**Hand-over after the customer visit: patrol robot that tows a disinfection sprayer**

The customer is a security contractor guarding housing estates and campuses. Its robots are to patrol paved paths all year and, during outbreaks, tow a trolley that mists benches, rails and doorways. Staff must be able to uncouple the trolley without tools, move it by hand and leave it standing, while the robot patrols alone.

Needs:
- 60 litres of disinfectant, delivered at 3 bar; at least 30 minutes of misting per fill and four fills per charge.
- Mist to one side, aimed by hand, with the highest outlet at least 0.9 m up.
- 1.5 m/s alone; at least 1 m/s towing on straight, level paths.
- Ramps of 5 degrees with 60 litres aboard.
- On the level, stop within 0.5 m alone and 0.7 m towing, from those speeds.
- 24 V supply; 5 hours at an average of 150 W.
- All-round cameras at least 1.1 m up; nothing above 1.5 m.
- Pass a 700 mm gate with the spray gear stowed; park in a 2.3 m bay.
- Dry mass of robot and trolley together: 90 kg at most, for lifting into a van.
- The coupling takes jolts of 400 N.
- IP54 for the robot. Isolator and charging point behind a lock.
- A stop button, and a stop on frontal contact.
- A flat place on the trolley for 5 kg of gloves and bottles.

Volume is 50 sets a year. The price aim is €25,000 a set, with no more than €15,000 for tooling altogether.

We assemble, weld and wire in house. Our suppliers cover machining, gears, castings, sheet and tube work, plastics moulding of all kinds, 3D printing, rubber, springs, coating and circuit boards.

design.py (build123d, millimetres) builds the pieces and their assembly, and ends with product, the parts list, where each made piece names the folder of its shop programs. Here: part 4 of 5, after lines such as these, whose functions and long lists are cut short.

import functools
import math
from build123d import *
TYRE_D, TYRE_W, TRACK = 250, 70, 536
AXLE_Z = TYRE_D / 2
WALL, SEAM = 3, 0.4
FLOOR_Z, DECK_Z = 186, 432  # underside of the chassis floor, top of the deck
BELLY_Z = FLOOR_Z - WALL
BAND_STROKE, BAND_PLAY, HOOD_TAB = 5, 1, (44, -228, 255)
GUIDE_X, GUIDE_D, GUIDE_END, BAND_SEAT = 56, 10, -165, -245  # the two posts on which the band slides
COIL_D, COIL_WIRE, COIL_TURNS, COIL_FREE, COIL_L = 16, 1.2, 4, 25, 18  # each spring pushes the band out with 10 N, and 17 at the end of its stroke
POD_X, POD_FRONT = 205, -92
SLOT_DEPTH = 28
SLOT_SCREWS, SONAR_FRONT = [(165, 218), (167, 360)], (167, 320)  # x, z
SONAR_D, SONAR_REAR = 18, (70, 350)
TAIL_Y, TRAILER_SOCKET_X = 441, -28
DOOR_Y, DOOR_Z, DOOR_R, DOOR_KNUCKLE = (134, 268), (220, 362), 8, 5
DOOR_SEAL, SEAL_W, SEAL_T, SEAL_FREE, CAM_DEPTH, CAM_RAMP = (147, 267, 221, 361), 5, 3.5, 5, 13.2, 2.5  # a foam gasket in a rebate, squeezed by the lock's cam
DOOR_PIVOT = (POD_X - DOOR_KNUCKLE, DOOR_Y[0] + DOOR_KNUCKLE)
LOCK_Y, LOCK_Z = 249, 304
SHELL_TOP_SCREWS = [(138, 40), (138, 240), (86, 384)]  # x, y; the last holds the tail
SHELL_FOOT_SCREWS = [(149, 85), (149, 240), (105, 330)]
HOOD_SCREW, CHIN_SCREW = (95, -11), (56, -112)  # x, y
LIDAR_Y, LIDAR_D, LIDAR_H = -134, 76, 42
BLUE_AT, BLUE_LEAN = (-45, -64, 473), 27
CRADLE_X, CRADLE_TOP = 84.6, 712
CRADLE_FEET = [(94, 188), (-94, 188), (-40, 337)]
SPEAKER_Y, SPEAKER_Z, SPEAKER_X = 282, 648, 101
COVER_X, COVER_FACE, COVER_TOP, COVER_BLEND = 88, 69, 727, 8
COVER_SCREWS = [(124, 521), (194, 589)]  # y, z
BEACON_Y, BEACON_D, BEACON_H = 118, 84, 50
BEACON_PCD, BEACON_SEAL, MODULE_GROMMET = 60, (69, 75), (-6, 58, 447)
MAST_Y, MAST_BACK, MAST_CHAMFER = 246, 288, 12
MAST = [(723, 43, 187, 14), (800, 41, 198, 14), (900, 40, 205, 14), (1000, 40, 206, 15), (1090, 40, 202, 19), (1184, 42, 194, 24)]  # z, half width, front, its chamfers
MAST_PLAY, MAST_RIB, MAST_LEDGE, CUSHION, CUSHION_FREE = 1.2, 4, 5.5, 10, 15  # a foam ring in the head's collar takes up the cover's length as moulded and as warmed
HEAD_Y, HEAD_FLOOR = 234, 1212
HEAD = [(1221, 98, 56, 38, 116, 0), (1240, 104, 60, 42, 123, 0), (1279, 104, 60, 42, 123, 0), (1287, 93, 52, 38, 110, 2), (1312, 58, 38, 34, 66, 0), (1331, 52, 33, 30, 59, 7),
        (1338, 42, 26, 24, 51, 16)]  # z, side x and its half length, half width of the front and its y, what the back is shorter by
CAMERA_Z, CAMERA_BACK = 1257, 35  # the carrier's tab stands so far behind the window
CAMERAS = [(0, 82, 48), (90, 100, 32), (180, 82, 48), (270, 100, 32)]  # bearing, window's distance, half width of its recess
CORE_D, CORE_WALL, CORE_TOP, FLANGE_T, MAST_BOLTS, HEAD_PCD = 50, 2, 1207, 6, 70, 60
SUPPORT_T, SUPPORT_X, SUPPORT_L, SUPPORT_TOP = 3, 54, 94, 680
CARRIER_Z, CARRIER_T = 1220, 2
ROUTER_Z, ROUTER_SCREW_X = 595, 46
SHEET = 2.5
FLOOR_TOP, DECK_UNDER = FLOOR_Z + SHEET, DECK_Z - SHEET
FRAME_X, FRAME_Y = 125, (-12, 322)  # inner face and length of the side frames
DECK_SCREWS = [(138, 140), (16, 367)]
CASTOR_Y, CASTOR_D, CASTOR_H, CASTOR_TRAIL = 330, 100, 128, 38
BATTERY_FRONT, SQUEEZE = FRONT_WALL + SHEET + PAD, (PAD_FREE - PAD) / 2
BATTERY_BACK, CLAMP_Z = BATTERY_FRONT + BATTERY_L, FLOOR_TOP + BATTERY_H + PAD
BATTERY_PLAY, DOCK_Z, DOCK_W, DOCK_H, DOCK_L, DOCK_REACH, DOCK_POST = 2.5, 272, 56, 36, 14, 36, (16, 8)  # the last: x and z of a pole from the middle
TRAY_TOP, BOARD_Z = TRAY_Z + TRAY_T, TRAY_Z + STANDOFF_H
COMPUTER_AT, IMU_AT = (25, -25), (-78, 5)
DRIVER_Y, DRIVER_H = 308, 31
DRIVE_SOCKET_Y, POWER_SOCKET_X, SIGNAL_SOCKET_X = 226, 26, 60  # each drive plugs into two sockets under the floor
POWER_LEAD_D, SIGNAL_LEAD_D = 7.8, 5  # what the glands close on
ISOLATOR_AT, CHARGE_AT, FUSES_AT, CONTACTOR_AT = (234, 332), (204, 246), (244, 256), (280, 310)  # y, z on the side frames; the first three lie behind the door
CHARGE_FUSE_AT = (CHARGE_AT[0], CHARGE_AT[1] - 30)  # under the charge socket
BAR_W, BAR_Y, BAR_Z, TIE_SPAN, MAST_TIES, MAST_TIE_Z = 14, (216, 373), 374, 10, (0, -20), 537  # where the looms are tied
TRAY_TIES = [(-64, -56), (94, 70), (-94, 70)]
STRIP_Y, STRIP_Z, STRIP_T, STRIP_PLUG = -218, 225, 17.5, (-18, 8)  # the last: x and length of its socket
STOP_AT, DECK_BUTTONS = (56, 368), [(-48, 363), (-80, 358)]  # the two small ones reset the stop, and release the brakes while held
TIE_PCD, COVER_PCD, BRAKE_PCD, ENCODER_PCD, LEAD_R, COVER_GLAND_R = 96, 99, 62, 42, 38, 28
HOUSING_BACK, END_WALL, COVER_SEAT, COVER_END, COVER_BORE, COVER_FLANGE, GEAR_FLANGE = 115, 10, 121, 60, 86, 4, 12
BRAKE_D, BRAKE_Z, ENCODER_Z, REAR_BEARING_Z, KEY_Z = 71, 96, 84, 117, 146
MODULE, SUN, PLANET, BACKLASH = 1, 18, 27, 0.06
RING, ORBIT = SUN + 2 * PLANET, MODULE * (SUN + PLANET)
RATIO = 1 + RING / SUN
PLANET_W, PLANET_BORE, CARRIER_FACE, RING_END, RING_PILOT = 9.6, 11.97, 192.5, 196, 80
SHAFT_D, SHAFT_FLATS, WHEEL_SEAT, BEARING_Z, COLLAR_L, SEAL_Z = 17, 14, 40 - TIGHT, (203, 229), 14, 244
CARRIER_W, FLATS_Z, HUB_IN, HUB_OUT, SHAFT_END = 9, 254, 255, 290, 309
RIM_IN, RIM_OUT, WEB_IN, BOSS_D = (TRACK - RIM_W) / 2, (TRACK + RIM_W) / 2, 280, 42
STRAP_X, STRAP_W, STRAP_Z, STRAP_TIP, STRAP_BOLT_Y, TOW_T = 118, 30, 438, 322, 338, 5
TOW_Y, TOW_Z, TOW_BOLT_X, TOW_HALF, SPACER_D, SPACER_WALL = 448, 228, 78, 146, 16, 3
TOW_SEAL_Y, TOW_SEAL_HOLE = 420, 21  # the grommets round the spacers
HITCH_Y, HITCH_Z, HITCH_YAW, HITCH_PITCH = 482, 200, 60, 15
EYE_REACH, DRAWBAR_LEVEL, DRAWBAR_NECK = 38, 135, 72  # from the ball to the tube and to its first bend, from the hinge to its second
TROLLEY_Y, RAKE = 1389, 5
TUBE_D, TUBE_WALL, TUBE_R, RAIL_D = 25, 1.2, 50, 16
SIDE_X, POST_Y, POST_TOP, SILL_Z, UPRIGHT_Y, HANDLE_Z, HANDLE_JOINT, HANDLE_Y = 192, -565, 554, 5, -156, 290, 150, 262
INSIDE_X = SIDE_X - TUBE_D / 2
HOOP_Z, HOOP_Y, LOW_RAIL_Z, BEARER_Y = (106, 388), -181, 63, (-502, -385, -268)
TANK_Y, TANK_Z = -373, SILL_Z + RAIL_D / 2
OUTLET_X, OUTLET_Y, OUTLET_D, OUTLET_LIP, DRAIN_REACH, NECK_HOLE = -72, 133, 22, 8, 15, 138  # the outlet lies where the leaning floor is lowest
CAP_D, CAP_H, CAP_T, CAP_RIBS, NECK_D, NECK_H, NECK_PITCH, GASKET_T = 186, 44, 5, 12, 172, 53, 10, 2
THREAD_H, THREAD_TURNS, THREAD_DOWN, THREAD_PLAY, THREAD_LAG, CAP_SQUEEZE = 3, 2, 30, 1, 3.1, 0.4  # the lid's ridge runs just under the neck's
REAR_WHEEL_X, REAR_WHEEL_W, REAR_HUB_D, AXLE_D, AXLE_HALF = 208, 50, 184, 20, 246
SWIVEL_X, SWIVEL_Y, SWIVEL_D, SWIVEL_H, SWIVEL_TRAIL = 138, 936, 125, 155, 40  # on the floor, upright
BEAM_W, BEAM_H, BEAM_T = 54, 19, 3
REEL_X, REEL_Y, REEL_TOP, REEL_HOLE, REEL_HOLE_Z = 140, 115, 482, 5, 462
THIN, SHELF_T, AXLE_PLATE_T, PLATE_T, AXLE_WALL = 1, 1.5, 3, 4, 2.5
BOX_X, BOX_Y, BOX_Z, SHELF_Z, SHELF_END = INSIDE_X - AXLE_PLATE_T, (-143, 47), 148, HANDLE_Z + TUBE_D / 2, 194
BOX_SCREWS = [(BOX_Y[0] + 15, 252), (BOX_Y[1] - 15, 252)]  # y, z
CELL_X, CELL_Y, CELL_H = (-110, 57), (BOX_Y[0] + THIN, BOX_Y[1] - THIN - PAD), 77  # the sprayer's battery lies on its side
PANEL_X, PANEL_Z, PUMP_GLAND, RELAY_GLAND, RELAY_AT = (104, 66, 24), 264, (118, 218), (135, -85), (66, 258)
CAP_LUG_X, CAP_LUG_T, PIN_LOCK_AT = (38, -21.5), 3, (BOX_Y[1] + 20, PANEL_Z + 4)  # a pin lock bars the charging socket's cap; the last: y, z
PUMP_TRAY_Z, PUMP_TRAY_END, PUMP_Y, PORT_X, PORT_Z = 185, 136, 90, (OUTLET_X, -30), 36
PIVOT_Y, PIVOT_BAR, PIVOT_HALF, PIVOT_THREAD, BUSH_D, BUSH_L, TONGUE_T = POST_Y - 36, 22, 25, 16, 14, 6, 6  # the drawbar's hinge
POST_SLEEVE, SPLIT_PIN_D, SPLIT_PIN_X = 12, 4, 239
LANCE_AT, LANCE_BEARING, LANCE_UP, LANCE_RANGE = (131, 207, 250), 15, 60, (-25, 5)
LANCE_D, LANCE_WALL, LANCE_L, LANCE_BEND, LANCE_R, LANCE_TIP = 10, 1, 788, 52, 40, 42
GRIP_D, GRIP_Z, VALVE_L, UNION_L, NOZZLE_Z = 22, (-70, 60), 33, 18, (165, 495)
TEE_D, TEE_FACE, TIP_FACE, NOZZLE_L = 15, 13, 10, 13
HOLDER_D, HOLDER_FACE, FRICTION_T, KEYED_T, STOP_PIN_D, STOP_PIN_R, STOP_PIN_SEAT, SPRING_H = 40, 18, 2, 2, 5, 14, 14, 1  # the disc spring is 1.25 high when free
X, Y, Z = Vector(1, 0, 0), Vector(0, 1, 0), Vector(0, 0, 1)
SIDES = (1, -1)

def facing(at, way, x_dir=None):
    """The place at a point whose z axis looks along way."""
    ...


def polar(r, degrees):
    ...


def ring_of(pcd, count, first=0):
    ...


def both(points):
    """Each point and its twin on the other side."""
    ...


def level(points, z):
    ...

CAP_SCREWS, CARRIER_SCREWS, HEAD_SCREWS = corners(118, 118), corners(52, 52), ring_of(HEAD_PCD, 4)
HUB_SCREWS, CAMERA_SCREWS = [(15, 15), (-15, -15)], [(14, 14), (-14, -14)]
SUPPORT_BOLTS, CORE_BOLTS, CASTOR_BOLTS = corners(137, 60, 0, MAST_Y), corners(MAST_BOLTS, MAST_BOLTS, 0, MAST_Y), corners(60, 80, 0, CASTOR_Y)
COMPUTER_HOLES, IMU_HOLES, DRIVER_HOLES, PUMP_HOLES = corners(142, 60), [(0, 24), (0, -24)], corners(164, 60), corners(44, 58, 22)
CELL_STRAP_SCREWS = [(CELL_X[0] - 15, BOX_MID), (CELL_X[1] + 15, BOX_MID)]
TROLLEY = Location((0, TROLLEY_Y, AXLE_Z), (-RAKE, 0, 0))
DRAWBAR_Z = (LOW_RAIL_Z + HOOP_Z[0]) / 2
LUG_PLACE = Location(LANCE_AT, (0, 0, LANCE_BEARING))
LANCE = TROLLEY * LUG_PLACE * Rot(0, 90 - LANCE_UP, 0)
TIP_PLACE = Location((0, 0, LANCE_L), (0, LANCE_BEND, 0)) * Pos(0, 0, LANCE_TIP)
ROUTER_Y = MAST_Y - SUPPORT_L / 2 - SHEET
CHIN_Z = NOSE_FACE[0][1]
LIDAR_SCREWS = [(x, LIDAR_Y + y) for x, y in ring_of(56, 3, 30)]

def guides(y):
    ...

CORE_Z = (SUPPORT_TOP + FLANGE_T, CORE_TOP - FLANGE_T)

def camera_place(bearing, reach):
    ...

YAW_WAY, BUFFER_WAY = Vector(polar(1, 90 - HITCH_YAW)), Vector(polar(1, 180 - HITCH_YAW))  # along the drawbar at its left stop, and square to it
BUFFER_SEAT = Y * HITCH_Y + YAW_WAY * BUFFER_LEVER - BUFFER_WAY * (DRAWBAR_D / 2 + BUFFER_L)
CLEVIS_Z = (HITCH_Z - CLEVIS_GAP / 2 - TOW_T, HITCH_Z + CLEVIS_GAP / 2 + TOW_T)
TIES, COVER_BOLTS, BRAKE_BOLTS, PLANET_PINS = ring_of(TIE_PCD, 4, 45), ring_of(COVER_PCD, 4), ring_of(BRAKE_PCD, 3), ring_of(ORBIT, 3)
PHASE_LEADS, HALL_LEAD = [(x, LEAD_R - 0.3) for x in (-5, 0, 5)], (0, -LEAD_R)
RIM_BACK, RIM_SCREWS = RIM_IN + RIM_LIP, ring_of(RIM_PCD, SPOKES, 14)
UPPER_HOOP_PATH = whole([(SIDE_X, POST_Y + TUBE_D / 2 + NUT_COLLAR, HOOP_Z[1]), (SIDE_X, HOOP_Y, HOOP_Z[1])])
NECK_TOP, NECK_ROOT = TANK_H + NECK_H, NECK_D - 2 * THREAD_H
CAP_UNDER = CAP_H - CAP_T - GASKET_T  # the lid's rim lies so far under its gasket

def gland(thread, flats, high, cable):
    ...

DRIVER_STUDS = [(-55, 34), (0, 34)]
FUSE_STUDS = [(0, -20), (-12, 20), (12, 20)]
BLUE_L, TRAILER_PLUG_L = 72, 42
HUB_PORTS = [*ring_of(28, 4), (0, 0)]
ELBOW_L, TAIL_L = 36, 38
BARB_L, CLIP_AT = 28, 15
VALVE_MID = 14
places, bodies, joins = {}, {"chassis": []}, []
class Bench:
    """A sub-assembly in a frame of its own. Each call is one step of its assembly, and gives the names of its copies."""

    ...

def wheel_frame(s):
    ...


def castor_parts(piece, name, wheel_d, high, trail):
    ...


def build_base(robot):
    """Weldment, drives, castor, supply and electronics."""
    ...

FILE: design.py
def build_tower(robot):
    """Deck, mast, upper module and head."""
    lid = Bench("deck")
    deck = lid.put("Deck")
    lid.fit("Weld nut M8", level([*SUPPORT_BOLTS, *both([(STRAP_X, STRAP_BOLT_Y)])], DECK_UNDER), -Z, join=("weld", deck))
    lid.put("Edge trim", Z, 10, Pos(0, 0, DECK_UNDER), join=("glue", deck))
    lid.unit([("Stop switch", None), ("Stop button", "stop button")], Z, 55, Pos(*STOP_AT, DECK_Z))
    lid.fit("Panel nut M22", [(*STOP_AT, DECK_UNDER)], -Z, 50)
    for at, body in zip(DECK_BUTTONS, DECK_BODIES):
        lid.unit([("Deck switch", None), ("Deck button", body)], Z, 30, Pos(*at, DECK_Z))
    lid.fit("Panel nut M12", level(DECK_BUTTONS, DECK_UNDER), -Z, 30)
    robot.take(lid, Z, 55)
    robot.fit("Button screw M5x8", level(both(DECK_SCREWS), DECK_Z), Z)
    bridge = Bench("mast bridge")
    plate = bridge.put("Router plate")
    for turn in (0, 180):
        bridge.put("Mast leg", Y, 20, Location((0, MAST_Y, 0), (0, 0, turn)), join=("weld", plate))
    robot.take(bridge, Z, 50)
    robot.fit("Cap screw M8x16", level(SUPPORT_BOLTS, DECK_Z + SUPPORT_T), Z)
    robot.fit("Router", [(0, ROUTER_Y, ROUTER_Z)], -Y, 40)
    robot.fit("Button screw M4x8", both([(ROUTER_SCREW_X, ROUTER_Y - 2, ROUTER_Z)]), -Y)
    mast = Bench("mast", frame=Pos(0, MAST_Y, 0))
    core = mast.put("Mast core")
    mast.put("Mast foot", -Z, 20, Pos(0, 0, SUPPORT_TOP), join=("weld", core))
    mast.put("Head flange", Z, 20, Pos(0, 0, CORE_Z[1]), join=("weld", core))
    robot.take(mast, Z, 40)
    robot.fit("Cap screw M6x16", level(CORE_BOLTS, CORE_Z[0]), Z)
    housing = Bench("cradle")
    cradle = housing.put("Cradle")
    housing.fit("Grommet", [MODULE_GROMMET], -Y, join=("snap", cradle))
    for s in SIDES:
        housing.fit("Insert M4", [(s * CRADLE_X, y, z) for y, z in COVER_SCREWS], s * X, join=("press", cradle))
        housing.put("Speaker", -s * X, 30, facing((s * (SPEAKER_X - WALL), SPEAKER_Y, SPEAKER_Z), s * X), join=("glue", cradle))
    robot.take(housing, Z, 780)
    robot.fit("Button screw M5x8", level(CRADLE_FEET, DECK_Z + WALL), Z, 30)
    robot.put("Mast cover", Z, 485)

    head = Bench("head", frame=Pos(0, HEAD_Y, 0))
    base = head.put("Head base")
    head.fit("Insert M3", level(CARRIER_SCREWS, CARRIER_Z), Z, join=("press", base))
    head.put("Mast cushion", -Z, 30, Pos(0, -HEAD_Y, MAST[-1][0] + (CUSHION - CUSHION_FREE) / 2), join=("glue", base))
    cameras = Bench("cameras", frame=head.frame)
    cameras.put("Camera carrier")
    for bearing, reach, _ in CAMERAS:
        way, seat = Vector(*polar(1, bearing)), camera_place(bearing, reach - CAMERA_BACK)
        head.put("Camera window", way, 15, camera_place(bearing, reach - 3), join=("glue", base))
        cameras.put("Camera", way, 20, seat)
        cameras.fit("Cap screw M2x6", [(seat * Pos(*p, -CARRIER_T)).position for p in CAMERA_SCREWS], -way, 10)
    cameras.put("Camera hub", Z, 60, Pos(0, 0, CARRIER_Z + CARRIER_T))
    cameras.fit("Cap screw M3x10", level(HUB_SCREWS, CARRIER_Z + CARRIER_T + 5), Z)
    hat = Bench("head cap", frame=head.frame)
    cap = hat.put("Head cap")
    hat.fit("Insert M3", level(CAP_SCREWS, HEAD[0][0]), -Z, join=("press", cap))
    hat.fit("Satellite receiver", [(0, 0, HEAD[-1][0] - WALL)], -Z, 120, join=("glue", cap))
    robot.take(head, Z, 40)
    robot.fit("Button screw M4x10", [(x, MAST_Y + y, HEAD_FLOOR) for x, y in HEAD_SCREWS], Z)
    robot.take(cameras, Z, 65)
    robot.fit("Cap screw M3x8", [(x, HEAD_Y + y, CARRIER_Z + CARRIER_T) for x, y in CARRIER_SCREWS], Z)
    robot.take(hat, Z, 65)
    robot.fit("Cap screw M3x20", [(x, HEAD_Y + y, CORE_TOP) for x, y in CAP_SCREWS], -Z, 25)
    front = Bench("cover")
    cover = front.put("Faceted cover")
    front.put("Beacon gasket", Z, 20, Pos(0, BEACON_Y, COVER_TOP), join=("glue", cover))
    front.unit([("Beacon base", None), ("Beacon lens", None)], Z, 20, Pos(0, BEACON_Y, COVER_TOP))
    front.fit("Button screw M4x10", [(x, BEACON_Y + y, COVER_TOP - WALL) for x, y in ring_of(BEACON_PCD, 3, 90)], -Z)
    robot.take(front, -Y, 170)
    for s in SIDES:
        robot.fit("Button screw M4x10", [(s * COVER_X, y, z) for y, z in COVER_SCREWS], s * X)


def build_skin(robot):
    """Shells, nose, tow bracket and wheels."""
    face = POD_FRONT + SLOT_DEPTH
    for side, s in HANDS:
        flank = Bench(f"{side} flank")
        shell = flank.put(f"{side.title()} shell")
        flank.fit("Insert M3", [(s * x, face + WALL, z) for x, z in SLOT_SCREWS], -Y, 45, join=("press", shell))
        insert = flank.put(f"{side.title()} slot insert", -Y, 40)
        flank.fit("Button screw M3x8", [(s * x, face, z) for x, z in SLOT_SCREWS], -Y, 45)
        flank.fit("Sonar", [(s * SONAR_FRONT[0], face, SONAR_FRONT[1])], -Y, 55, join=("glue", insert))  # bedded in sealant
        if s > 0:
            flank.put("Door gasket", X, 15, Plane.YZ.offset(POD_X - WALL - SEAL_T).location, join=("glue", shell))
            flank.put("Door", X, 15, body="door")
            flank.put("Door pin", Z, 24, Pos(*DOOR_PIVOT, DOOR_Z[1] - 10), join=("glue", shell))
            flank.put("Door pin", -Z, 50, Pos(*DOOR_PIVOT, DOOR_Z[0] - 10), join=("glue", shell))
            flank.unit([("Lock barrel", "door")], X, 20, LOCK_PLACE)
            flank.fit("Panel nut M16", [(POD_X - WALL, LOCK_Y, LOCK_Z)], -X, body="door")
            flank.put("Lock cam", -X, 25, LOCK_PLACE, "lock")
        robot.take(flank, s * X, 110)
        robot.fit("Button screw M5x12", [(s * x, y, DECK_Z + WALL) for x, y in SHELL_TOP_SCREWS[:2]], Z)
        robot.fit("Button screw M5x8", [(s * x, y, BELLY_Z) for x, y in SHELL_FOOT_SCREWS[:2]], -Z)
    tail = Bench("tail")
    shell = tail.put("Tail shell")
    tail.fit("Sonar", both([(SONAR_REAR[0], TAIL_Y, SONAR_REAR[1])]), Y, 25, join=("glue", shell))
    tail.fit("Tow grommet", both([(TOW_BOLT_X, TOW_SEAL_Y, TOW_Z)]), Y, join=("snap", shell))
    tail.panel("Panel socket M16", 16, [(TRAILER_SOCKET_X, TAIL_Y, SONAR_REAR[1])], Y, 6, 20)
    robot.take(tail, Y, 140)
    robot.fit("Button screw M5x8", level(both(SHELL_TOP_SCREWS[2:]), DECK_Z + WALL), Z)
    robot.fit("Button screw M5x8", level(both(SHELL_FOOT_SCREWS[2:]), BELLY_Z), -Z)
    robot.put("Contact strip", -Y, 20, Pos(0, STRIP_Y, STRIP_Z), join=("glue", "Nose bracket-1"))
    bumper = Bench("bumper", "bumper")
    band = bumper.put("Nose band")
    bumper.fit("Insert M4", guides(GUIDE_END), Y, join=("press", band))
    nose = Bench("nose")
    chin = nose.put("Chin")
    nose.fit("Insert M5", both([HOOD_TAB]), Y, join=("press", chin))
    nose.put("Lidar", -Z, 15, Pos(0, LIDAR_Y, CHIN_Z))
    nose.fit("Cap screw M3x8", level(LIDAR_SCREWS, CHIN_Z + WALL), Z)
    nose.fit("Bumper spring", guides(BAND_SEAT + COIL_L), -Y, 25)
    nose.take(bumper, -Y, 170)
    nose.fit("Large washer M4", guides(GUIDE_END), Y, body="bumper")
    nose.fit("Button screw M4x8", guides(GUIDE_END + 1), Y, body="bumper")
    nose.put("Hood", Z, 140)
    nose.fit("Button screw M5x12", [Vector(p) + Y * 4 for p in both([HOOD_TAB])], Y)
    socket, = nose.panel("Panel socket M20", 20, [BLUE_AT], BLUE_WAY, 7, 20)
    robot.take(nose, -Y, 240)
    robot.fit("Button screw M5x8", level(both([HOOD_SCREW]), DECK_Z + WALL), Z)
    robot.fit("Button screw M5x8", level(both([CHIN_SCREW]), FLOOR_TOP - WALL), -Z, 48)
    robot.fit("Blue plug", [BLUE_AT], BLUE_WAY)
    tow = Bench("tow bracket")
    bar = tow.put("Tow bar")
    horns = [Bench(f"{side} horn", frame=Location((0, 0, HITCH_Z), (0, 90 - 90 * s, 0))) for side, s in HANDS]
    for horn, s in zip(horns, SIDES):
        tow.put("Tow strap", -Y, 20, Pos(s * STRAP_X, 0, 0), join=("weld", bar))
        tow.put("Clevis", Y, 20, horn.frame, join=("weld", bar))
        seat = horn.put("Buffer horn", join=("weld", bar))
        horn.fit("Weld nut M8", [BUFFER_SEAT - BUFFER_WAY * TOW_T], -BUFFER_WAY, 10, join=("weld", seat))
        tow.take(horn, Y, 80)
    tow.fit("Tow spacer", both([(TOW_BOLT_X, TOW_Y, TOW_Z)]), -Y, join=("weld", bar))
    for horn in horns:
        tow.fit("Yaw buffer", [horn.point(*BUFFER_SEAT)], Vector(horn.way(BUFFER_WAY)))
    robot.fit("Strap spacer", both([(STRAP_X, STRAP_BOLT_Y, DECK_Z)]), Z)
    robot.take(tow, Y, 135)
    robot.fit("Button screw M8x20", both([(STRAP_X, STRAP_BOLT_Y, STRAP_Z + TOW_T)]), Z, 25)
    robot.fit("Cap screw M8x80", both([(TOW_BOLT_X, TOW_Y + TOW_T, TOW_Z)]), Y, 85)
    for side, s in HANDS:
        wheel = Bench(f"{side} tyre and rim", f"{side} wheel", wheel_frame(s))
        rim = wheel.put("Rim")
        wheel.put("Tyre", -Z, 75, Pos(0, 0, TRACK / 2), join=("press", rim))
        wheel.put("Rim flange", -Z, 20)
        wheel.fit("Button screw M5x12", level(RIM_SCREWS, RIM_IN), -Z)
        robot.take(wheel, s * X, 85)
        robot.fit("Washer M12", [(s * HUB_OUT, 0, AXLE_Z)], s * X, 25, wheel.body)
        robot.fit("Lock nut M12", [(s * (HUB_OUT + 2.5), 0, AXLE_Z)], s * X, 25, wheel.body)
        robot.fit("Hub cap", [(s * RIM_OUT, 0, AXLE_Z)], s * X, 25, wheel.body, join=("press", rim))


def build_frame(cart):
    """The trolley's weldment."""
    bow = cart.put("Handle bow")
    sides = [cart.put("Side tube", s * X, 30, Pos(s * SIDE_X, 0, 0), join=("weld", bow)) for s in SIDES[:1]]
    rails = [cart.put("Cross rail", -X, 20, Pos(0, POST_Y, z)) for z in (LOW_RAIL_Z, *HOOP_Z)]
    rails += [cart.put("Cross rail", -X, 20, Location((0, y, SILL_Z), (90, 0, 0))) for y in BEARER_Y]
    beam = cart.put("Castor beam", -X, 20, TROLLEY.inverse() * Pos(0, SWIVEL_Y, SWIVEL_H))
    sides.append(cart.put("Side tube", -X, 30, Pos(-SIDE_X, 0, 0), join=("weld", bow)))
    joins.extend([member, side, "weld"] for member in (*rails, beam) for side in sides)
    cart.put("Lower hoop", Z, 470, join=("weld", *sides))
    for s, side in zip(SIDES, sides):
        cart.put("Pivot cheek", -Y, 20, Pos(s * (PIVOT_HALF + BUSH_L / 2), 0, 0), join=("weld", *rails[:2]))
        cart.fit("Post sleeve", [(s * SIDE_X, POST_Y + TUBE_D / 2, HOOP_Z[1])], -Y, 30, join=("weld", side))
    cheeks = [cart.put("Axle plate", -Z, 160, Pos(s * (INSIDE_X - AXLE_PLATE_T / 2), 0, 0), join=("weld", side)) for s, side in zip(SIDES, sides)]
    cart.put("Trolley axle", X, 460, facing((0, 0, 0), X), join=("weld", *cheeks))
    box = cart.put("Battery box", Z, 180, join=("weld", *cheeks))
    for x in CAP_LUG_X:
        cart.put("Cap lug", Y, 20, Pos(x, 0, 0), join=("weld", box))
    tray = cart.put("Pump tray", Y, 20, join=("weld", box))
    shelf = cart.put("Shelf", Z, 20, join=("weld", box, *sides))
    for s in SIDES:
        cart.put("Reel post", Z, 125, Pos(s * REEL_X, REEL_Y, 0), join=("weld", tray, shelf))
    cart.put("Lance lug", -Z, 40, LUG_PLACE, join=("weld", shelf, bow))
    for k, s in enumerate(SIDES, 1):
        cart.fit("Tube plug", [(s * SIDE_X, POST_Y, POST_TOP)], Z, join=("press", f"Side tube-{k}"))  # it grips by ribs
        cart.fit("Tube plug", [(s * REEL_X, REEL_Y, REEL_TOP)], Z, join=("press", f"Reel post-{k}"))
    return rails[3:]


def build_lance():
    wand = Bench("wand", "lance", LANCE)
    tube = wand.put("Lance tube")
    for z in NOZZLE_Z[::-1]:
        wand.put("Nozzle tee", -Z, z, facing((0, 0, z), X), join=("solder", tube))  # tees, union and tip are silver brazed by torch
    wand.put("Lance union", -Z, 15, Pos(0, 0, GRIP_Z[1] + VALVE_L), join=("solder", tube))
    tip = Vector(math.sin(math.radians(LANCE_BEND)), 0, math.cos(math.radians(LANCE_BEND)))
    wand.put("Lance tip", tip, 15, TIP_PLACE, join=("solder", tube))
    wand.fit("Nozzle", [(TEE_FACE, 0, z) for z in NOZZLE_Z], X)
    wand.fit("Nozzle", [TIP_PLACE.position + tip * TIP_FACE], tip)
    lance = Bench("lance", "lance", LANCE)
    lance.put("Lance grip")
    holder = lance.put("Lance holder", Z, 80, facing((0, 0, 0), -Y))
    lance.fit("Set screw M6x8", [(0, (GRIP_D - 0.2) / 2 + 8, 0)], Y)
    lance.fit("Stop pin", [(STOP_PIN_R, STOP_PIN_SEAT - HOLDER_FACE, 0)], -Y, 40, join=("glue", holder))
    lance.fit("Friction washer", [(0, -HOLDER_FACE, 0)], -Y, 25)
    barb, = lance.fit("Hose barb", [(0, 0, GRIP_Z[0])], -Z)
    lance.fit("Hose clip", [(0, 0, GRIP_Z[0] - CLIP_AT)], -Z, join=("clamp", barb))
    lance.unit([("Valve", None), ("Valve handle", "valve handle")], Z, 15, Location((0, 0, GRIP_Z[1]), (0, 0, 180)))
    lance.take(wand, Z, 15)
    return lance

def build_trolley():
    cart = Bench("trolley", "trolley", TROLLEY)
    bearers = build_frame(cart)
    up = Vector(0, -math.sin(math.radians(RAKE)), math.cos(math.radians(RAKE)))
    for side, s in HANDS:
        seat = TROLLEY.inverse() * Pos(s * SWIVEL_X, SWIVEL_Y, SWIVEL_H)
        cart.unit(castor_parts("Trolley castor", f"{side} castor", SWIVEL_D, SWIVEL_H, SWIVEL_TRAIL), -up, 30, seat)
        cart.put("Lock nut M12", up, 25, seat * Pos(0, 0, BEAM_T))
        cart.fit("Washer M20", [(s * INSIDE_X, 0, 0)], s * X, 70)
        cart.unit([("Rear wheel centre", f"{side} rear wheel"), ("Rear tyre", f"{side} rear wheel")], s * X, 70, facing((s * REAR_WHEEL_X, 0, 0), s * X))
        cart.fit("Washer M20", [(s * (SPLIT_PIN_X - SPLIT_PIN_D / 2 - 3), 0, 0)], s * X)
        cart.fit("Split pin", [(s * SPLIT_PIN_X, 0, AXLE_D / 2)], Z, 35, join=("stake", "Trolley axle-1"))
        cart.fit("Axle plug", [(s * AXLE_HALF, 0, 0)], s * X, join=("press", "Trolley axle-1"))
    front, back = BOX_Y
    cell = Bench("sprayer battery", "trolley", TROLLEY)
    block_cell = cell.put("Sprayer battery")
    cell.put("Battery pad", Y, 20, facing((sum(CELL_X) / 2, CELL_Y[1] - SQUEEZE, BOX_Z + 40), Y, Z), join=("glue", block_cell))
    cell.put("Battery strap", Z, 85)
    cart.take(cell, [4 * Z, -340 * X])
    cart.fit("Button screw M5x8", level(CELL_STRAP_SCREWS, BOX_Z), -Z)
    cart.put("Pump relay", [60 * Y, -12 * Z, 160 * X], 0, facing((RELAY_AT[0], front + THIN, RELAY_AT[1]), Y, -X))
    cart.fit("Button screw M4x6", [(RELAY_AT[0], front, RELAY_AT[1] + 22)], -Y)
    cart.unit([("Pump switch", None), ("Pump button", "pump button")], Y, 35, facing((PANEL_X[1], back, PANEL_Z), Y))
    cart.fit("Panel nut M12", [(PANEL_X[1], back - THIN, PANEL_Z)], -Y, 35)
    for piece, thread, x in zip(("Fuse holder", "Charge socket M16"), (12, 16), PANEL_X[::2]):
        cart.panel(piece, thread, [(x, back, PANEL_Z)], Y, THIN)
    cart.fit("Socket cap M16", [(PANEL_X[2], back, PANEL_Z)], Y)
    cart.panel("Gland M12", 12, [(PUMP_GLAND[0], back, PUMP_GLAND[1])], Y, THIN, 15)
    cart.panel("Gland M12", 12, [(*RELAY_GLAND, BOX_Z)], -Z, THIN, 15)
    pump = Bench("pump", "trolley", TROLLEY * Pos(0, PUMP_Y, PUMP_TRAY_Z))
    pump.put("Pump")
    for piece, x in zip(("Strainer", "Regulator"), PORT_X):
        fitting, _ = pump.unit([(piece, None), (f"{piece} stub", None, facing((0, 0, 0), Y))], Y, 15, Pos(x, 32, PORT_Z))
        pump.fit("Hose clip", [(x, 32 + ELBOW_L, PORT_Z - TAIL_L + 12)], -Z, join=("clamp", fitting))
    cart.take(pump, Y, 240)
    lock_seat = facing((CAP_LUG_X[1] - CAP_LUG_T / 2, *PIN_LOCK_AT), X)
    lock_bar = cart.put("Pin lock bar", [76 * X, 30 * Y, -60 * X, 115 * Y, 300 * Z], 0, lock_seat)  # both come down between shelf and handle
    cart.put("Pin lock head", [-14 * X, 10 * Z, 145 * Y, 300 * Z], 0, lock_seat, join=("snap", lock_bar))
    cart.fit("Button screw M4x10", [(x, PUMP_Y + y, PUMP_TRAY_Z - SHELF_T) for x, y in PUMP_HOLES], -Z, 190)
    for s, way in zip(SIDES, ([-200 * Y, 420 * Z], [172 * Y, -320 * Z])):
        cart.put("Box cover", way, 0, Pos(s * (BOX_X + THIN / 2), 0, 0))
        cart.fit("Button screw M4x6", [(s * (BOX_X + THIN), y, z) for y, z in BOX_SCREWS], s * X)
    vessel = Bench("tank", "trolley", TROLLEY * Pos(0, TANK_Y, TANK_Z))
    tank = vessel.put("Tank", join=("rests", *bearers))
    vessel.fit("Tank outlet", [(OUTLET_X, OUTLET_Y, 0)], -Z, join=("weld", tank))  # spin welded
    vessel.put("Drain elbow", -Z, 15, Pos(OUTLET_X, OUTLET_Y, COCK_AT.Z))
    vessel.unit([("Valve", None), ("Valve handle", "tank cock")], Y, 15, facing(COCK_AT, Y, -Z))
    cart.take(vessel, Z, 600)
    outlet = COCK_AT + Vector(0, TANK_Y + VALVE_L, TANK_Z)
    barb, = cart.fit("Hose barb", [outlet], Y)
    cart.fit("Hose clip", [outlet + Y * CLIP_AT], Y, join=("clamp", barb))
    guard = Bench("upper hoop", "trolley", TROLLEY)
    hoop = guard.put("Upper hoop")
    guard.fit("Tube nut", both(UPPER_HOOP_PATH[:1]), -Y, 25, join=("weld", hoop))
    cart.take(guard, [25 * Y, 340 * Z])
    cart.fit("Button screw M8x40", both([(SIDE_X, POST_Y - TUBE_D / 2, HOOP_Z[1])]), -Y, 45)
    cart.unit([("Tank cap", "tank cap", Pos(0, 0, -CAP_UNDER)), ("Cap gasket", "tank cap")], Z, 45, Pos(0, TANK_Y, TANK_Z + NECK_TOP - CAP_SQUEEZE), lead=NECK_PITCH)
    cart.steps[-1]["at"] = vessel.point(0, 0, NECK_TOP)
    reach, rise = polar(-LANCE_L - 100, LANCE_UP)
    cart.take(build_lance(), [Vector(*polar(25, 90 + LANCE_BEARING)), -60 * X, Vector(*polar(reach, LANCE_BEARING), rise) - 20 * Y])
    pivot = Vector(*polar(1, LANCE_BEARING - 90))
    along = HOLDER_FACE + FRICTION_T + PLATE_T
    for piece, high in (("Friction washer", FRICTION_T), ("Keyed washer", KEYED_T), ("Disc spring", SPRING_H), ("Wing nut", 0)):
        cart.put(piece, pivot, 22, TROLLEY.inverse() * LANCE * facing((0, -along, 0), -Y), "lance")
        along += high
    pole = Bench("drawbar", "drawbar", TROLLEY)
    bar = pole.put("Drawbar", at=TROLLEY.inverse())
    head = pole.put("Pivot bar", Y, 20, facing((0, PIVOT_Y, DRAWBAR_Z), X), join=("weld", bar))
    pole.put("Pivot tongue", Y, 20, Pos(0, 0, DRAWBAR_Z), join=("weld", head))
    eye = Bench("rod end", "drawbar", Pos(0, HITCH_Y, HITCH_Z))
    eye.unit([("Rod end eye", None), ("Rod end ball", "chassis")], None, 0)
    eye.fit("Thin nut M12", [(0, EYE_REACH - 6, 0)], Y, 30)
    pole.take(eye, X.cross(up), 25)
    cart.take(pole, -Y, 70)
    for s in SIDES:  # each bolt clamps its bush, on which the cheek turns
        for piece, out in (("Pivot bush", 0), ("Washer M10", BUSH_L), ("Hex bolt M10x20", BUSH_L + 2)):
            cart.fit(piece, [(s * (PIVOT_HALF + out), PIVOT_Y, DRAWBAR_Z)], s * X, 25, "drawbar")
    return cart


HANDS, DECK_BODIES = (("left", 1), ("right", -1)), ("reset button", "release button")
LOCK_PLACE = facing((POD_X, LOCK_Y, LOCK_Z), X)
COCK_AT = Vector(OUTLET_X, OUTLET_Y + DRAIN_REACH, -OUTLET_LIP - DRAIN_REACH)  # under the tank: it shuts the liquid off while the strainer is cleaned
BLUE_WAY = Vector(0, math.sin(math.radians(BLUE_LEAN)), math.cos(math.radians(BLUE_LEAN)))
robot = Bench("robot")
build_base(robot)
build_tower(robot)
build_skin(robot)
cart, wand = build_trolley(), Bench("lance", frame=LANCE)
robot.take(cart, Y, 45)
robot.fit("Hitch pin", [(0, HITCH_Y, CLEVIS_Z[1])], Z, 60)
robot.put("R-clip", -X, 30, Pos(0, HITCH_Y, CLEVIS_Z[1] - 49), join=("clamp", "Hitch pin-1"))
robot.fit("Trailer plug", [(TRAILER_SOCKET_X, TAIL_Y, SONAR_REAR[1])], Y)


# ======== Axes
def hinge(name, on, at, axis, **words):
    return {"name": name, "type": "hinge", "on": on, "moves": name, "at": list(at), "axis": list(axis), **words}


def castor_joints(name, on, x, y, wheel_d, high, trail):
    return [hinge(f"{name} fork", on, (x, y, high - 10), Z), hinge(f"{name} wheel", f"{name} fork", (x, y + trail, wheel_d / 2), X)]


joints = [
    {**hinge("hitch", "chassis", (0, HITCH_Y, HITCH_Z), Z), "type": "ball", "moves": "drawbar",
     "range": {"turn": [-HITCH_YAW, HITCH_YAW], "tilt": [-HITCH_PITCH, HITCH_PITCH], "lean": [-HITCH_PITCH, HITCH_PITCH]}},
    # Robot and trolley each stand on their own wheels; ball and hinge let the drawbar follow the ground and carry no weight
    {**hinge("drawbar hinge", "drawbar", cart.point(0, PIVOT_Y, DRAWBAR_Z), X, range=[-HITCH_PITCH, HITCH_PITCH]), "moves": "trolley"},
    *castor_joints("tail", "chassis", 0, CASTOR_Y, CASTOR_D, CASTOR_H, CASTOR_TRAIL),
    hinge("lance", "trolley", wand.point(0, 0, 0), wand.way(Y), range=list(LANCE_RANGE), holds_by=["Friction washer-1", "Lance lug-1"]),
    hinge("valve handle", "lance", wand.point(0, 0, GRIP_Z[1] + VALVE_MID), wand.way(Y), range=[0, 90], holds_by=["Valve handle-2", "Valve-2"]),
    hinge("tank cock", "trolley", cart.point(*COCK_AT + Vector(0, TANK_Y + VALVE_MID, TANK_Z)), X, range=[0, 90], holds_by=["Valve handle-1", "Valve-1"]),
    {**hinge("tank cap", "trolley", cart.point(0, TANK_Y, TANK_Z + NECK_TOP), cart.way(Z)), "type": "screw", "pitch": NECK_PITCH, "range": [0, 3 * 360], "comes_out": True},
    hinge("door", "chassis", (*DOOR_PIVOT, LOCK_Z), -Z, range=[0, 95], after={"lock": 90}),
    hinge("lock", "door", LOCK_PLACE.position, X, range=[0, 90], holds_by=["Lock cam-1", "Lock barrel-1"]),
    hinge("isolator key", "chassis", (FRAME_X + 8, *ISOLATOR_AT), X, range=[0, 90], holds_by=["Isolator key-1", "Isolator-1"]),
    {**hinge("stop button", "chassis", (*STOP_AT, DECK_Z + 8), -Z, range=[0, 5], holds_by=["Stop button-1", "Stop switch-1"]), "type": "slide"},
    *({**hinge(body, "chassis", (*at, DECK_Z), -Z, range=[0, 2], holds_by=[f"Deck button-{n}", f"Deck switch-{n}"]), "type": "slide"} for n, (at, body) in enumerate(zip(DECK_BUTTONS, DECK_BODIES), 1)),
    {**hinge("bumper", "chassis", guides(GUIDE_END - 30)[0], Y, range=[0, BAND_STROKE]), "type": "slide"},
    {**hinge("pump button", "trolley", cart.point(PANEL_X[1], BOX_Y[1], PANEL_Z), cart.way(-Y), range=[0, 2], holds_by=["Pump button-1", "Pump switch-1"]), "type": "slide"},
]
couples, drives = [], []
for n, (side, s) in enumerate(HANDS, 1):
    wheel, axle = f"{side} wheel", Bench(side, frame=wheel_frame(s))
    joints += [hinge(wheel, "chassis", axle.point(0, 0, BEARING_Z[1]), X), hinge(f"{side} rotor", "chassis", axle.point(0, 0, KEY_Z), X),
               hinge(f"{side} rear wheel", "trolley", cart.point(s * REAR_WHEEL_X, 0, 0), X),
               *castor_joints(f"{side} castor", "trolley", s * SWIVEL_X, SWIVEL_Y, SWIVEL_D, SWIVEL_H, SWIVEL_TRAIL)]
    couples.append({"follows": f"{side} rotor", "drive": wheel, "ratio": RATIO, "between": [f"Rotor shaft-{n}", f"Planet gear-{3 * n}"], "planet": True})
    for k, pin in enumerate(PLANET_PINS, 1):
        joints.append(hinge(f"{side} planet {k}", wheel, axle.point(*pin, CARRIER_FACE - 5), X))
        couples.append({"follows": f"{side} planet {k}", "drive": wheel, "ratio": -RING / PLANET, "between": [f"Planet gear-{3 * n - 3 + k}", f"Ring gear-{n}"], "planet": True})
    # 2.4 N m (6.7 peak) x 5 x 0.95 gives 11.4 and 32 at the wheel; the driver limits them to 11 and 25. 115 rpm is 1.5 m/s; it tows at 1.1,
    # at 0.5 in bends, and at 0.3 on slopes, so that the trolley stays in line. Up 5 degrees the train asks 9 N m with 60 litres, and 10.4 filled to the neck.
    # Braking, by motor or by spring brake (2 N m x 5), is held to 10 N m a wheel, 160 N in all: 3.1 m/s2 alone, where the tail lifts at 3.8,
    # and 1.2 m/s2 with 60 litres, where it lifts at 2.2. So it stops in 0.4 and 0.55 m, and stays parked on 5 degrees however full.
    # The climb needs a tyre friction of 0.5 with 60 litres; on slippery paving routes keep under 4 degrees.
    drives.append({"joint": wheel, "by": [f"Motor stator-{n}", f"Motor rotor-{n}"], "rated": 11, "peak": 25, "speed": 690, "brake": True})


# 24 V, battery, 60 A: isolator, 50 A fuse, contactor, servo driver, on 10 mm2. The driver feeds each motor (10 A, 25 A peak) and its
#   brake (0.4 A) by the motor cable, and reads Hall sensors and encoder by the feedback cable.
# 24 V, battery, 10 A fuse: controller board (3.3 A, own 5 A fuse), and from it the computer (1.3 A), the driver's logic and brakes (0.9 A)
#   and the stop chain (1 A fuse). Stop button, bumper or a fault drop both stop relays within 20 ms, and with them the driver's enable,
#   the contactor and the pump; the brakes close, and all stays off until the reset button is pressed.
#   While the release button is held the driver opens the brakes and leaves the motors dead; with no supply at all, a pull of 170 N rolls the robot.
# 24 V, battery's charge port, 15 A fuse: charge socket (10 A), which the isolator doesn't switch.
# 12 V, board, 2 A: router, beacon, and the hub in the head, which feeds four cameras and the satellite receiver.
# 5 V, board, 1 A: four sonars and the inertial unit.   5 V, computer's USB: lidar. The computer drives both speakers.
# 12 V, sprayer battery, 10 A fuse: switch, relay, pump (5 A).
LENGTHS = {  # free lengths from hold to hold
    "Battery plus": [85], "Isolator link": [180], "Contactor feed": [240], "Driver feed": [125], "Battery minus": [195], "Board supply": [70, 190, 140],
    "Charge lead": [70, 55, 80], "Contactor coil": [75, 100], "Computer supply": [85], "Computer link": [85],
    **{f"{side} {name}": runs for side in ("Left", "Right")
       for name, runs in (("motor", [245, 37, 23, 22]), ("feedback", [265, 25, 30, 24]), ("motor link", [135]), ("feedback link", [135]), ("sonar", [80, 235]))},
    "Inertial lead": [80], "CAN lead": [70, 245], "Stop lead": [70, 160], "Button loom": [110, 175, 175],
    "Tail loom": [70, 70, 70, 158, 200, 155, 115], "Nose loom": [75, 65, 100, 225, 195], "Lidar lead": [265], "Router supply": [225],
    "Network lead": [235], "Mast lead": [260, 745], "Head supply": [230, 740], "Speaker loom": [125, 335, 305], "Camera lead 1": [45], "Camera lead 2": [65], "Camera lead 3": [45],
    "Camera lead 4": [65], "Receiver lead": [155], "Module lead": [190, 325], "Sprayer loom": [65, 70, 105, 115, 105, 60, 105, 30, 48],
    "Trailer lead": [345, 185, 250, 64, 300, 210], "Suction hose": [415], "Pressure hose": [320],
}
harnesses = []


def end(on, by, at, out, bench=robot, **words):
    return {"on": on, "by": by, "at": bench.point(*at), "out": bench.way(out), **{key: bench.way(word) if key == "row" else word for key, word in words.items()}}


def header(ref):
    return {"board": "Controller board-1", "ref": ref, "keyed": "a printed sleeve with its socket's number"}


def hold(how, piece, at, along, bench=robot):
    return {**({how: piece} if how else {}), "at": bench.point(*at), "along": bench.way(along)}


def harness(name, after, ends, runs, holds=None, wires=(), cables=(), cover=None):
    """Each run names its ends and holds, with the points that the fitter leads it by."""
    lengths = iter(LENGTHS.get(name, ()))
    vias = [[word for stop in run[:-1] for word in ([stop, next(lengths, 0)] if isinstance(stop, str) else [list(stop)])] + run[-1:] for run in runs]
    harnesses.append({"name": name, "after": after, "ends": ends, "holds": holds or {}, "wires": list(wires), "cables": list(cables),
                      "runs": [{"via": via, "cover": cover} if cover else via for via in vias]})


def lead(name, after, a, b, way=(), holds=None, **words):
    harness(name, after, {"a": a, "b": b}, [["a", *way, "b"]], holds, **words)


def strands(size, nets, amps, a="a", b="b", first=1, to=1):
    """nets: (net, colour), from pin first of a to pin to of b onward."""
    return [[net, f"{a}.{first + k}", f"{b}.{to + k}", f"{size} {colour}", amps] for k, (net, colour) in enumerate(nets)]


def cable(kind, d, nets=(), amps=0, a="a", b="b"):
    cores = [[net, str(k), str(k), colour, *(own or [amps])] for k, (net, colour, *own) in enumerate(nets, 1)]
    return [{"kind": kind, "d": d, "from": a, "to": b, **({"cores": cores} if cores else {"amps": amps})}]


def pair(plus, minus="GND"):
    return [(plus, "red"), (minus, "black")]


def sensor(*signals):
    return [("+5V", "red"), *zip(signals, ("white", "green", "yellow", "grey", "pink")), ("GND", "black")]


def on_bar(x):
    return hold("tie", "Cable bar-1", (x, BAR_Y[0], BAR_Z + 3), Y)


def wire_supply():
    after, top = "@electronics", FLOOR_TOP + DRIVER_H + 6
    dock = BATTERY_BACK - 2 + DOCK_L
    plus, minus = (end("Battery dock-1", "ring M6", (s * DOCK_POST[0], dock + 6, DOCK_Z + DOCK_POST[1]), s * X, row=Y) for s in SIDES)
    spare = end("Battery dock-1", "spade 6.3", (0, dock - 3, DOCK_Z + DOCK_H / 2), Z, row=X)
    switch_in, switch_out = (end("Isolator-1", "ring M6", (FRAME_X - 44, ISOLATOR_AT[0] - s * 11, ISOLATOR_AT[1] + s * 10), out, row=-X) for s, out in zip(SIDES, (-Z, Y)))
    common, large, small = (end("Fuse block-1", "ring M5", (FRAME_X - 20, FUSES_AT[0] - u, FUSES_AT[1] + v), out, row=-X) for (u, v), out in zip(FUSE_STUDS, (Y, Y, -Y)))
    line, load = (end("Contactor-1", "ring M5", (56 - FRAME_X, CONTACTOR_AT[0] - s * 12, CONTACTOR_AT[1]), out, row=X) for s, out in zip(SIDES, (Z, Y)))
    feed, back = (end("Servo driver-1", "ring M6", (x, DRIVER_Y + y, top), out, row=Z) for (x, y), out in zip(DRIVER_STUDS, (-X, -Y)))
    for name, a, b, way, net in (("Battery plus", plus, switch_in, [], ("BATTERY", "red")), ("Isolator link", switch_out, common, [(100, 320, 280)], ("MAIN", "red")),
                                 ("Contactor feed", large, line, [(75, 292, 285), (0, 270, 345), (-48, 268, 355)], ("FUSED", "red")), ("Driver feed", load, feed, [(-92, 340, 262)], ("DRIVE", "red")),
                                 ("Battery minus", minus, back, [(-50, 226, 288), (-8, 262, 280), (0, 295, 240)], ("GND", "black"))):
        lead(name, after, a, b, way, wires=strands("10 mm2 silicone", [net], 20))
    harness("Board supply", after, {"a": header("J1"), "fuse": small, "post": spare},
            [["a", (58, 185, 392), "t"], ["t", (66, 240, 368), (75, 200, 360), (105, 196, 305), "fuse"], ["t", (52, 240, 362), (8, 200, 335), "post"]], {"t": on_bar(60)},
            strands("AWG16 silicone", [("VIN", "red")], 3.3, b="fuse") + strands("AWG16 silicone", [("GND", "black")], 3.3, b="post", first=2))
    panel = {key: end(piece, "solder", (FRAME_X + SHEET - depth, *at), -X, row=Y, pitch=6)
             for key, piece, at, depth in (("a", "Charge socket M20-1", CHARGE_AT, 14), ("fuse", "Charge fuse holder-1", CHARGE_FUSE_AT, 28))}
    links = [("CHARGER", "a.1", "fuse.1", "red"), ("CHARGE", "fuse.2", "b.1", "red"), ("GND", "a.2", "b.2", "black")]
    harness("Charge lead", after, {**panel, "b": end("Battery dock-1", "XT30", (0, dock, DOCK_Z - 11), Y, row=X)},
            [["y", "a"], ["y", "fuse"], ["y", (18, 226, 250), "b"]], {"y": hold(None, None, (50, 210, 233), X)},
            [[net, a, b, f"AWG16 silicone {colour}", 10] for net, a, b, colour in links])
    lead("Contactor coil", after, header("J8"), end("Contactor-1", "lead", (25 - FRAME_X, CONTACTOR_AT[0], CONTACTOR_AT[1] + 23), Z, row=X, pitch=3), [(-64, 185, 388), "t"], {"t": on_bar(-70)},
         wires=strands("AWG22", pair("SAFE"), 0.2), cover="twisted")


def wire_drive(n, side, s):
    """Both cables are joined to the drive on its bench; cover and glands slide up over them, and then they get their plugs."""
    axle, top, bench, fitted = Bench(side, frame=wheel_frame(s)), FLOOR_TOP + DRIVER_H, f"Cover O-ring-{n}", "Servo driver-1"
    phases, brake = [("U", "brown"), ("V", "black"), ("W", "grey")], [("BRAKE+", "red"), ("BRAKE-", "blue")]
    halls, counts = sensor("HALL_A", "HALL_B", "HALL_C"), [("ENC_5V", "brown"), ("ENC_A", "blue"), ("ENC_B", "violet"), ("ENC_0V", "pink")]

    def gland(thread, y, grip):
        return {"cover": {**hold("by", f"Gland M{thread}-{n}", (0, y, COVER_END - grip), Z, axle), "after": f"Gland M{thread}-{n}"}}

    def plug(socket, kind, x):
        return end(f"{socket}-{n}", kind, (s * x, DRIVE_SOCKET_Y, FLOOR_Z - 10), -Z, exit=list(-Y), after=fitted, fitted_in_place=True, keyed="its length, and a printed sleeve")

    def jacket_end(y, depth):
        return hold("by", "strip", (0, y, COVER_END + depth), Z, axle)

    harness(f"{side.title()} motor", bench,
            {"a": plug("Motor socket", "M12 power 5", POWER_SOCKET_X), "b": jacket_end(COVER_GLAND_R, 17), "motor": end(f"Motor stator-{n}", "lead", (*PHASE_LEADS[1], BRAKE_Z), -Z, axle, row=X, pitch=5),
             "brake": end(f"Brake-{n}", "lead", (6, 22, BRAKE_Z), -Z, axle, row=X, pitch=2)},
            [["a", (s * 7, 45, 150), "cover", "b"], ["b", "motor"], ["b", "brake"]], gland(16, COVER_GLAND_R, 20),
            strands("1.5 mm2 PTFE", phases, 10, "b", "motor") + strands("AWG22", brake, 0.4, "b", "brake", 4), cable("5x1.5 PUR cable", POWER_LEAD_D, phases + [(*net, 0.4) for net in brake], 10))
    harness(f"{side.title()} feedback", bench,
            {"a": plug("Feedback socket", "M12 12", SIGNAL_SOCKET_X), "b": jacket_end(-COVER_GLAND_R, 9), "hall": end(f"Motor stator-{n}", "lead", (*HALL_LEAD, BRAKE_Z), -Z, axle, row=X, pitch=1),
             "encoder": end(f"Encoder-{n}", "JST SH 4", (0, -16, ENCODER_Z + 5), -Y, axle, row=X)},
            [["a", (s * 10, 45, 99), "cover", "b"], ["b", "hall"], ["b", "encoder"]], gland(12, -COVER_GLAND_R, 16),
            strands("AWG28", halls, 0.02, "b", "hall") + strands("AWG28", counts, 0.03, "b", "encoder", 6), cable("9x0.08 screened cable", SIGNAL_LEAD_D, halls + counts, 0.03))
    for what, kind, x, pitch, wires in (("motor", "pluggable 5.08 5", POWER_SOCKET_X, 2.6, strands("1.5 mm2 PTFE", phases, 10) + strands("AWG22", brake, 0.4, first=4, to=4)),
                                        ("feedback", "Micro-Fit 2x5", SIGNAL_SOCKET_X, 1.1, strands("AWG28", halls + counts, 0.03))):
        lead(f"{side.title()} {what} link", fitted, end(f"{what.title()} socket-{n}", "lead", (s * x, DRIVE_SOCKET_Y, FLOOR_Z + 14), Z, row=X, pitch=pitch),
             end("Servo driver-1", kind, (s * x, DRIVER_Y - 14, top), Z, row=X, keyed="its length, and a printed sleeve"), [(s * x, 258, 262)], wires=wires, cover="twisted")


def port(kind, x, z, s=1):
    """A socket in the computer's back, or with s = -1 in its front."""
    return end("Computer-1", kind, (x, COMPUTER_AT[1] + s * 40, TRAY_TOP + z), s * Y, row=X)


def wire_body():
    after = "@electronics"
    lead("Computer supply", after, header("J2"), port("pluggable 3.81 2", 76, 14), [(62, 62, 388)], wires=strands("AWG20", pair("+24V"), 1.3), cover="twisted")
    lead("Computer link", after, header("J4"), port("JST XH 3", 54, 14), [(40, 62, 382)], wires=strands("AWG24", [("TX>RX", "white"), ("RX>TX", "green"), ("GND", "black")], 0.01), cover="twisted")
    lead("Inertial lead", after, header("J15"), end("Inertial unit-1", "JST GH 4", (IMU_AT[0], IMU_AT[1] + 18, TRAY_TOP + 12), Y, row=X), [(-60, 62, 380)], wires=strands("AWG26", sensor("SCL", "SDA"), 0.03), cover="twisted")
    lead("CAN lead", after, header("J5"), end("Servo driver-1", "JST XH 6", (42, DRIVER_Y + 30, FLOOR_TOP + DRIVER_H), Z, row=X), [(16, 185, 388), "t", (34, 315, 345)], {"t": on_bar(20)},
         wires=strands("AWG24", [("CANH", "yellow"), ("CANL", "green"), ("SAFE", "orange"), ("RELEASE", "blue")], 0.05) + strands("AWG22", pair("+24V"), 0.9, first=5, to=5), cover="twisted")
    lead("Stop lead", after, header("J6"), end("Stop switch-1", "screw", (STOP_AT[0], STOP_AT[1] - 10, DECK_Z - 38), -Y, row=X, pitch=3), [(35, 185, 388), "t", (62, 290, 365)], {"t": on_bar(40)},
         wires=strands("AWG22", [("FEED", "red"), ("STOP_A", "yellow"), ("FEED", "red"), ("STOP_B", "orange")], 0.02), cover="braid")
    buttons = {key: end(f"Deck switch-{k}", "solder", (*at, DECK_Z - 20), -Z, row=X, pitch=5) for k, (key, at) in enumerate(zip(("reset", "release"), DECK_BUTTONS), 1)}
    harness("Button loom", after, {"a": header("J17"), **buttons}, [["a", (-55, 180, 398), "t"], ["t", (-48, 320, 372), "reset"], ["t", (-85, 315, 372), "release"]], {"t": on_bar(-50)},
            strands("AWG24", [("CHAIN", "red"), ("FEED", "white")], 0.02, b="reset") + strands("AWG24", [("CHAIN", "red"), ("RELEASE", "blue")], 0.02, b="release", first=3), cover="twisted")
    sonar = lambda k, at, out: end(f"Sonar-{k}", "JST PH 4", Vector(at) + out * 20, out, row=Z, keyed="a printed sleeve")
    echo = lambda k, a, b: strands("AWG26", sensor(f"TRIG{k}", f"ECHO{k}"), 0.03, a, b)
    for k, (side, s) in enumerate(HANDS, 1):
        lead(f"{side.title()} sonar", after, header(f"J{10 + k}"), sonar(k, (s * SONAR_FRONT[0], POD_FRONT + SLOT_DEPTH, SONAR_FRONT[1]), Y), [(s * 84, 98, 380), "t", (s * 135, 35, 355), (s * 180, 30, 290), (s * 170, -15, 305)],
             {"t": hold("tie", "Electronics tray-1", (*TRAY_TIES[k], TRAY_TOP + 2.5), Y)}, wires=echo(k, "a", "b"), cover="braid")
    rear = {f"s{k}": sonar(k, (s * SONAR_REAR[0], TAIL_Y, SONAR_REAR[1]), -Y) for k, s in zip((3, 4), SIDES)}
    harness("Tail loom", after, {"j3": header("J13"), "j4": header("J14"), "jp": header("J9"), **rear, "socket": end("Panel socket M16-1", "screw", (TRAILER_SOCKET_X, TAIL_Y - 14, SONAR_REAR[1]), -Y, row=X, pitch=5)},
            [["j3", (-20, 182, 386), "t1"], ["j4", (-33, 182, 386), "t1"], ["jp", (-45, 182, 386), "t1"], ["t1", "t2"],
             ["t2", (-10, 400, 362), (20, 400, 310), (65, 392, 335), "s3"], ["t2", (-42, 402, 360), (-50, 402, 315), (-70, 394, 335), "s4"], ["t2", (-28, 398, 360), (-16, 400, 325), "socket"]],
            {"t1": on_bar(-30), "t2": hold("tie", "Cable bar-2", (-30, BAR_Y[1], BAR_Z - SHEET - 3), Y)},
            echo(3, "j3", "s3") + echo(4, "j4", "s4") + strands("AWG22", pair("SAFE", "PUMP"), 0.05, "jp", "socket"), cover="braid")
    harness("Nose loom", after, {"j7": header("J7"), "j10": header("J10"), "strip": end("Contact strip-1", "JST PH 2", (STRIP_PLUG[0], STRIP_Y + STRIP_PLUG[1], STRIP_Z), Y, row=X),
                                 "socket": end("Panel socket M20-1", "screw", Vector(BLUE_AT) - BLUE_WAY * 14, -BLUE_WAY, row=X, pitch=6)},
            [["j7", (-24, 62, 380), "y"], ["j10", (-35, 64, 378), "y"], ["y", (-52, -20, 360), "t"], ["t", (-50, -120, 320), (-20, -170, 235), "strip"], ["t", (-60, -125, 375), (-48, -110, 420), "socket"]],
            {"y": hold(None, None, (-48, 35, 362), Y), "t": hold("tie", "Electronics tray-1", (*TRAY_TIES[0], TRAY_TOP + 2.5), Y)},
            strands("AWG24", [("STOP_B", "orange"), ("BUMPER", "yellow")], 0.02, "j7", "strip") + strands("AWG24", pair("+12V", "BEACON"), 0.25, "j10", "socket"), cover="braid")
    lead("Lidar lead", after, port("USB-A", 20, 26, -1), end("Lidar-1", "USB-C", (0, LIDAR_Y, CHIN_Z + 6), Z, row=X), [(15, -165, 330)], cables=cable("USB cable", 3.5, amps=0.4))


def wire_tower():
    after, under = "@mast", (ROUTER_Y - 14, ROUTER_Z - 45)
    lead("Router supply", after, header("J3"), end("Router-1", "Micro-Fit 2", (-20, *under), -Z, row=X), [(14, 110, 430)], wires=strands("AWG22", pair("+12V"), 0.4), cover="twisted")
    lead("Network lead", after, port("RJ45", 30, 27), end("Router-1", "RJ45", (22, *under), -Z, row=X), [(28, 90, 395), (26, 125, 435)], cables=cable("Cat6 slim patch cable", 4))
    below = CARRIER_Z + CARRIER_T + 3.4
    up_mast = lambda x: {"t": hold("tie", "Router plate-1", (x, ROUTER_Y + SHEET + 2.5, MAST_TIE_Z), Z)}
    lead("Mast lead", after, port("USB-A", 0, 27), end("Camera hub-1", "JST PH 4", (0, MAST_Y + 3.5, below), -Z, row=X),
         [(-2, 95, 398), (0, 140, 440), (0, 196, 490), "t", (20, 262, 600), (0, MAST_Y + 4, SUPPORT_TOP), (0, MAST_Y + 4, CORE_TOP)], up_mast(MAST_TIES[0]), cables=cable("USB cable", 4, amps=0.1))
    lead("Head supply", after, header("J18"), end("Camera hub-1", "JST PH 2", (0, MAST_Y - 4.5, below), -Z, row=X),
         [(8, 125, 430), (-20, 196, 490), "t", (-20, 255, 600), (0, MAST_Y - 5, SUPPORT_TOP), (0, MAST_Y - 5, CORE_TOP)], up_mast(MAST_TIES[1]), wires=strands("AWG24", pair("+12V"), 0.55), cover="twisted")
    speakers = {side: end(f"Speaker-{k}", "lead", (s * (SPEAKER_X - WALL - 16), SPEAKER_Y, SPEAKER_Z), -s * X, row=Y, pitch=3) for k, (side, s) in enumerate(HANDS, 1)}
    harness("Speaker loom", "@cradle", {"a": port("JST XH 4", -24, 30), **speakers},
            [["a", (-24, 80, 402), "y"], *(["y", (s * 66, 180, 490), (s * 68, 270, 615), side] for side, s in HANDS)], {"y": hold(None, None, (-22, 105, 445), Z)},
            [wire for k, side in enumerate(speakers) for wire in strands("AWG24", pair(f"{side}+", f"{side}-"), 0.6, b=side, first=1 + 2 * k)], cover="twisted")
    head, hub_top = Bench("head", frame=Pos(0, HEAD_Y, 0)), CARRIER_Z + CARRIER_T + 9
    hub = [end("Camera hub-1", "JST SH 4", (x, y, hub_top), Z, head, row=X if abs(y) > 1 else Y, keyed="any port will do") for x, y in HUB_PORTS]
    usb = dict(wires=strands("AWG28", sensor("D-", "D+"), 0.2), cover="twisted")
    for k, (bearing, reach, _) in enumerate(CAMERAS):
        way = Vector(*polar(1, bearing))
        lead(f"Camera lead {k + 1}", "@cameras", hub[k], end(f"Camera-{k + 1}", "JST SH 4", way * (reach - CAMERA_BACK + 0.5) + Z * CAMERA_Z, -way, head, row=Z.cross(way)), **usb)
    lead("Receiver lead", "@cameras", hub[-1], end("Satellite receiver-1", "JST SH 4", (0, 0, HEAD[-1][0] - WALL - 13), -Z, head, row=Y), [head.point(36, 40, 1278)], **usb)
    lead("Module lead", "@cradle", end("Panel socket M20-1", "M17 2", Vector(BLUE_AT) + BLUE_WAY * BLUE_L, BLUE_WAY, drawn="Blue plug-1", fitted_in_place=True),
         end("Beacon base-1", "JST XH 2", (0, BEACON_Y, COVER_TOP), -Z, row=X, fitted_in_place=True), [(-38, -4, 556), (-24, 20, 525), (-10, 26, 465), "grommet", (-10, 100, 500), (-30, 140, 620)],
         {"grommet": hold("by", "Grommet-1", MODULE_GROMMET, Y)}, cables=cable("2x0.25 light grey cable", 4.5, pair("+12V", "BEACON"), 0.25))
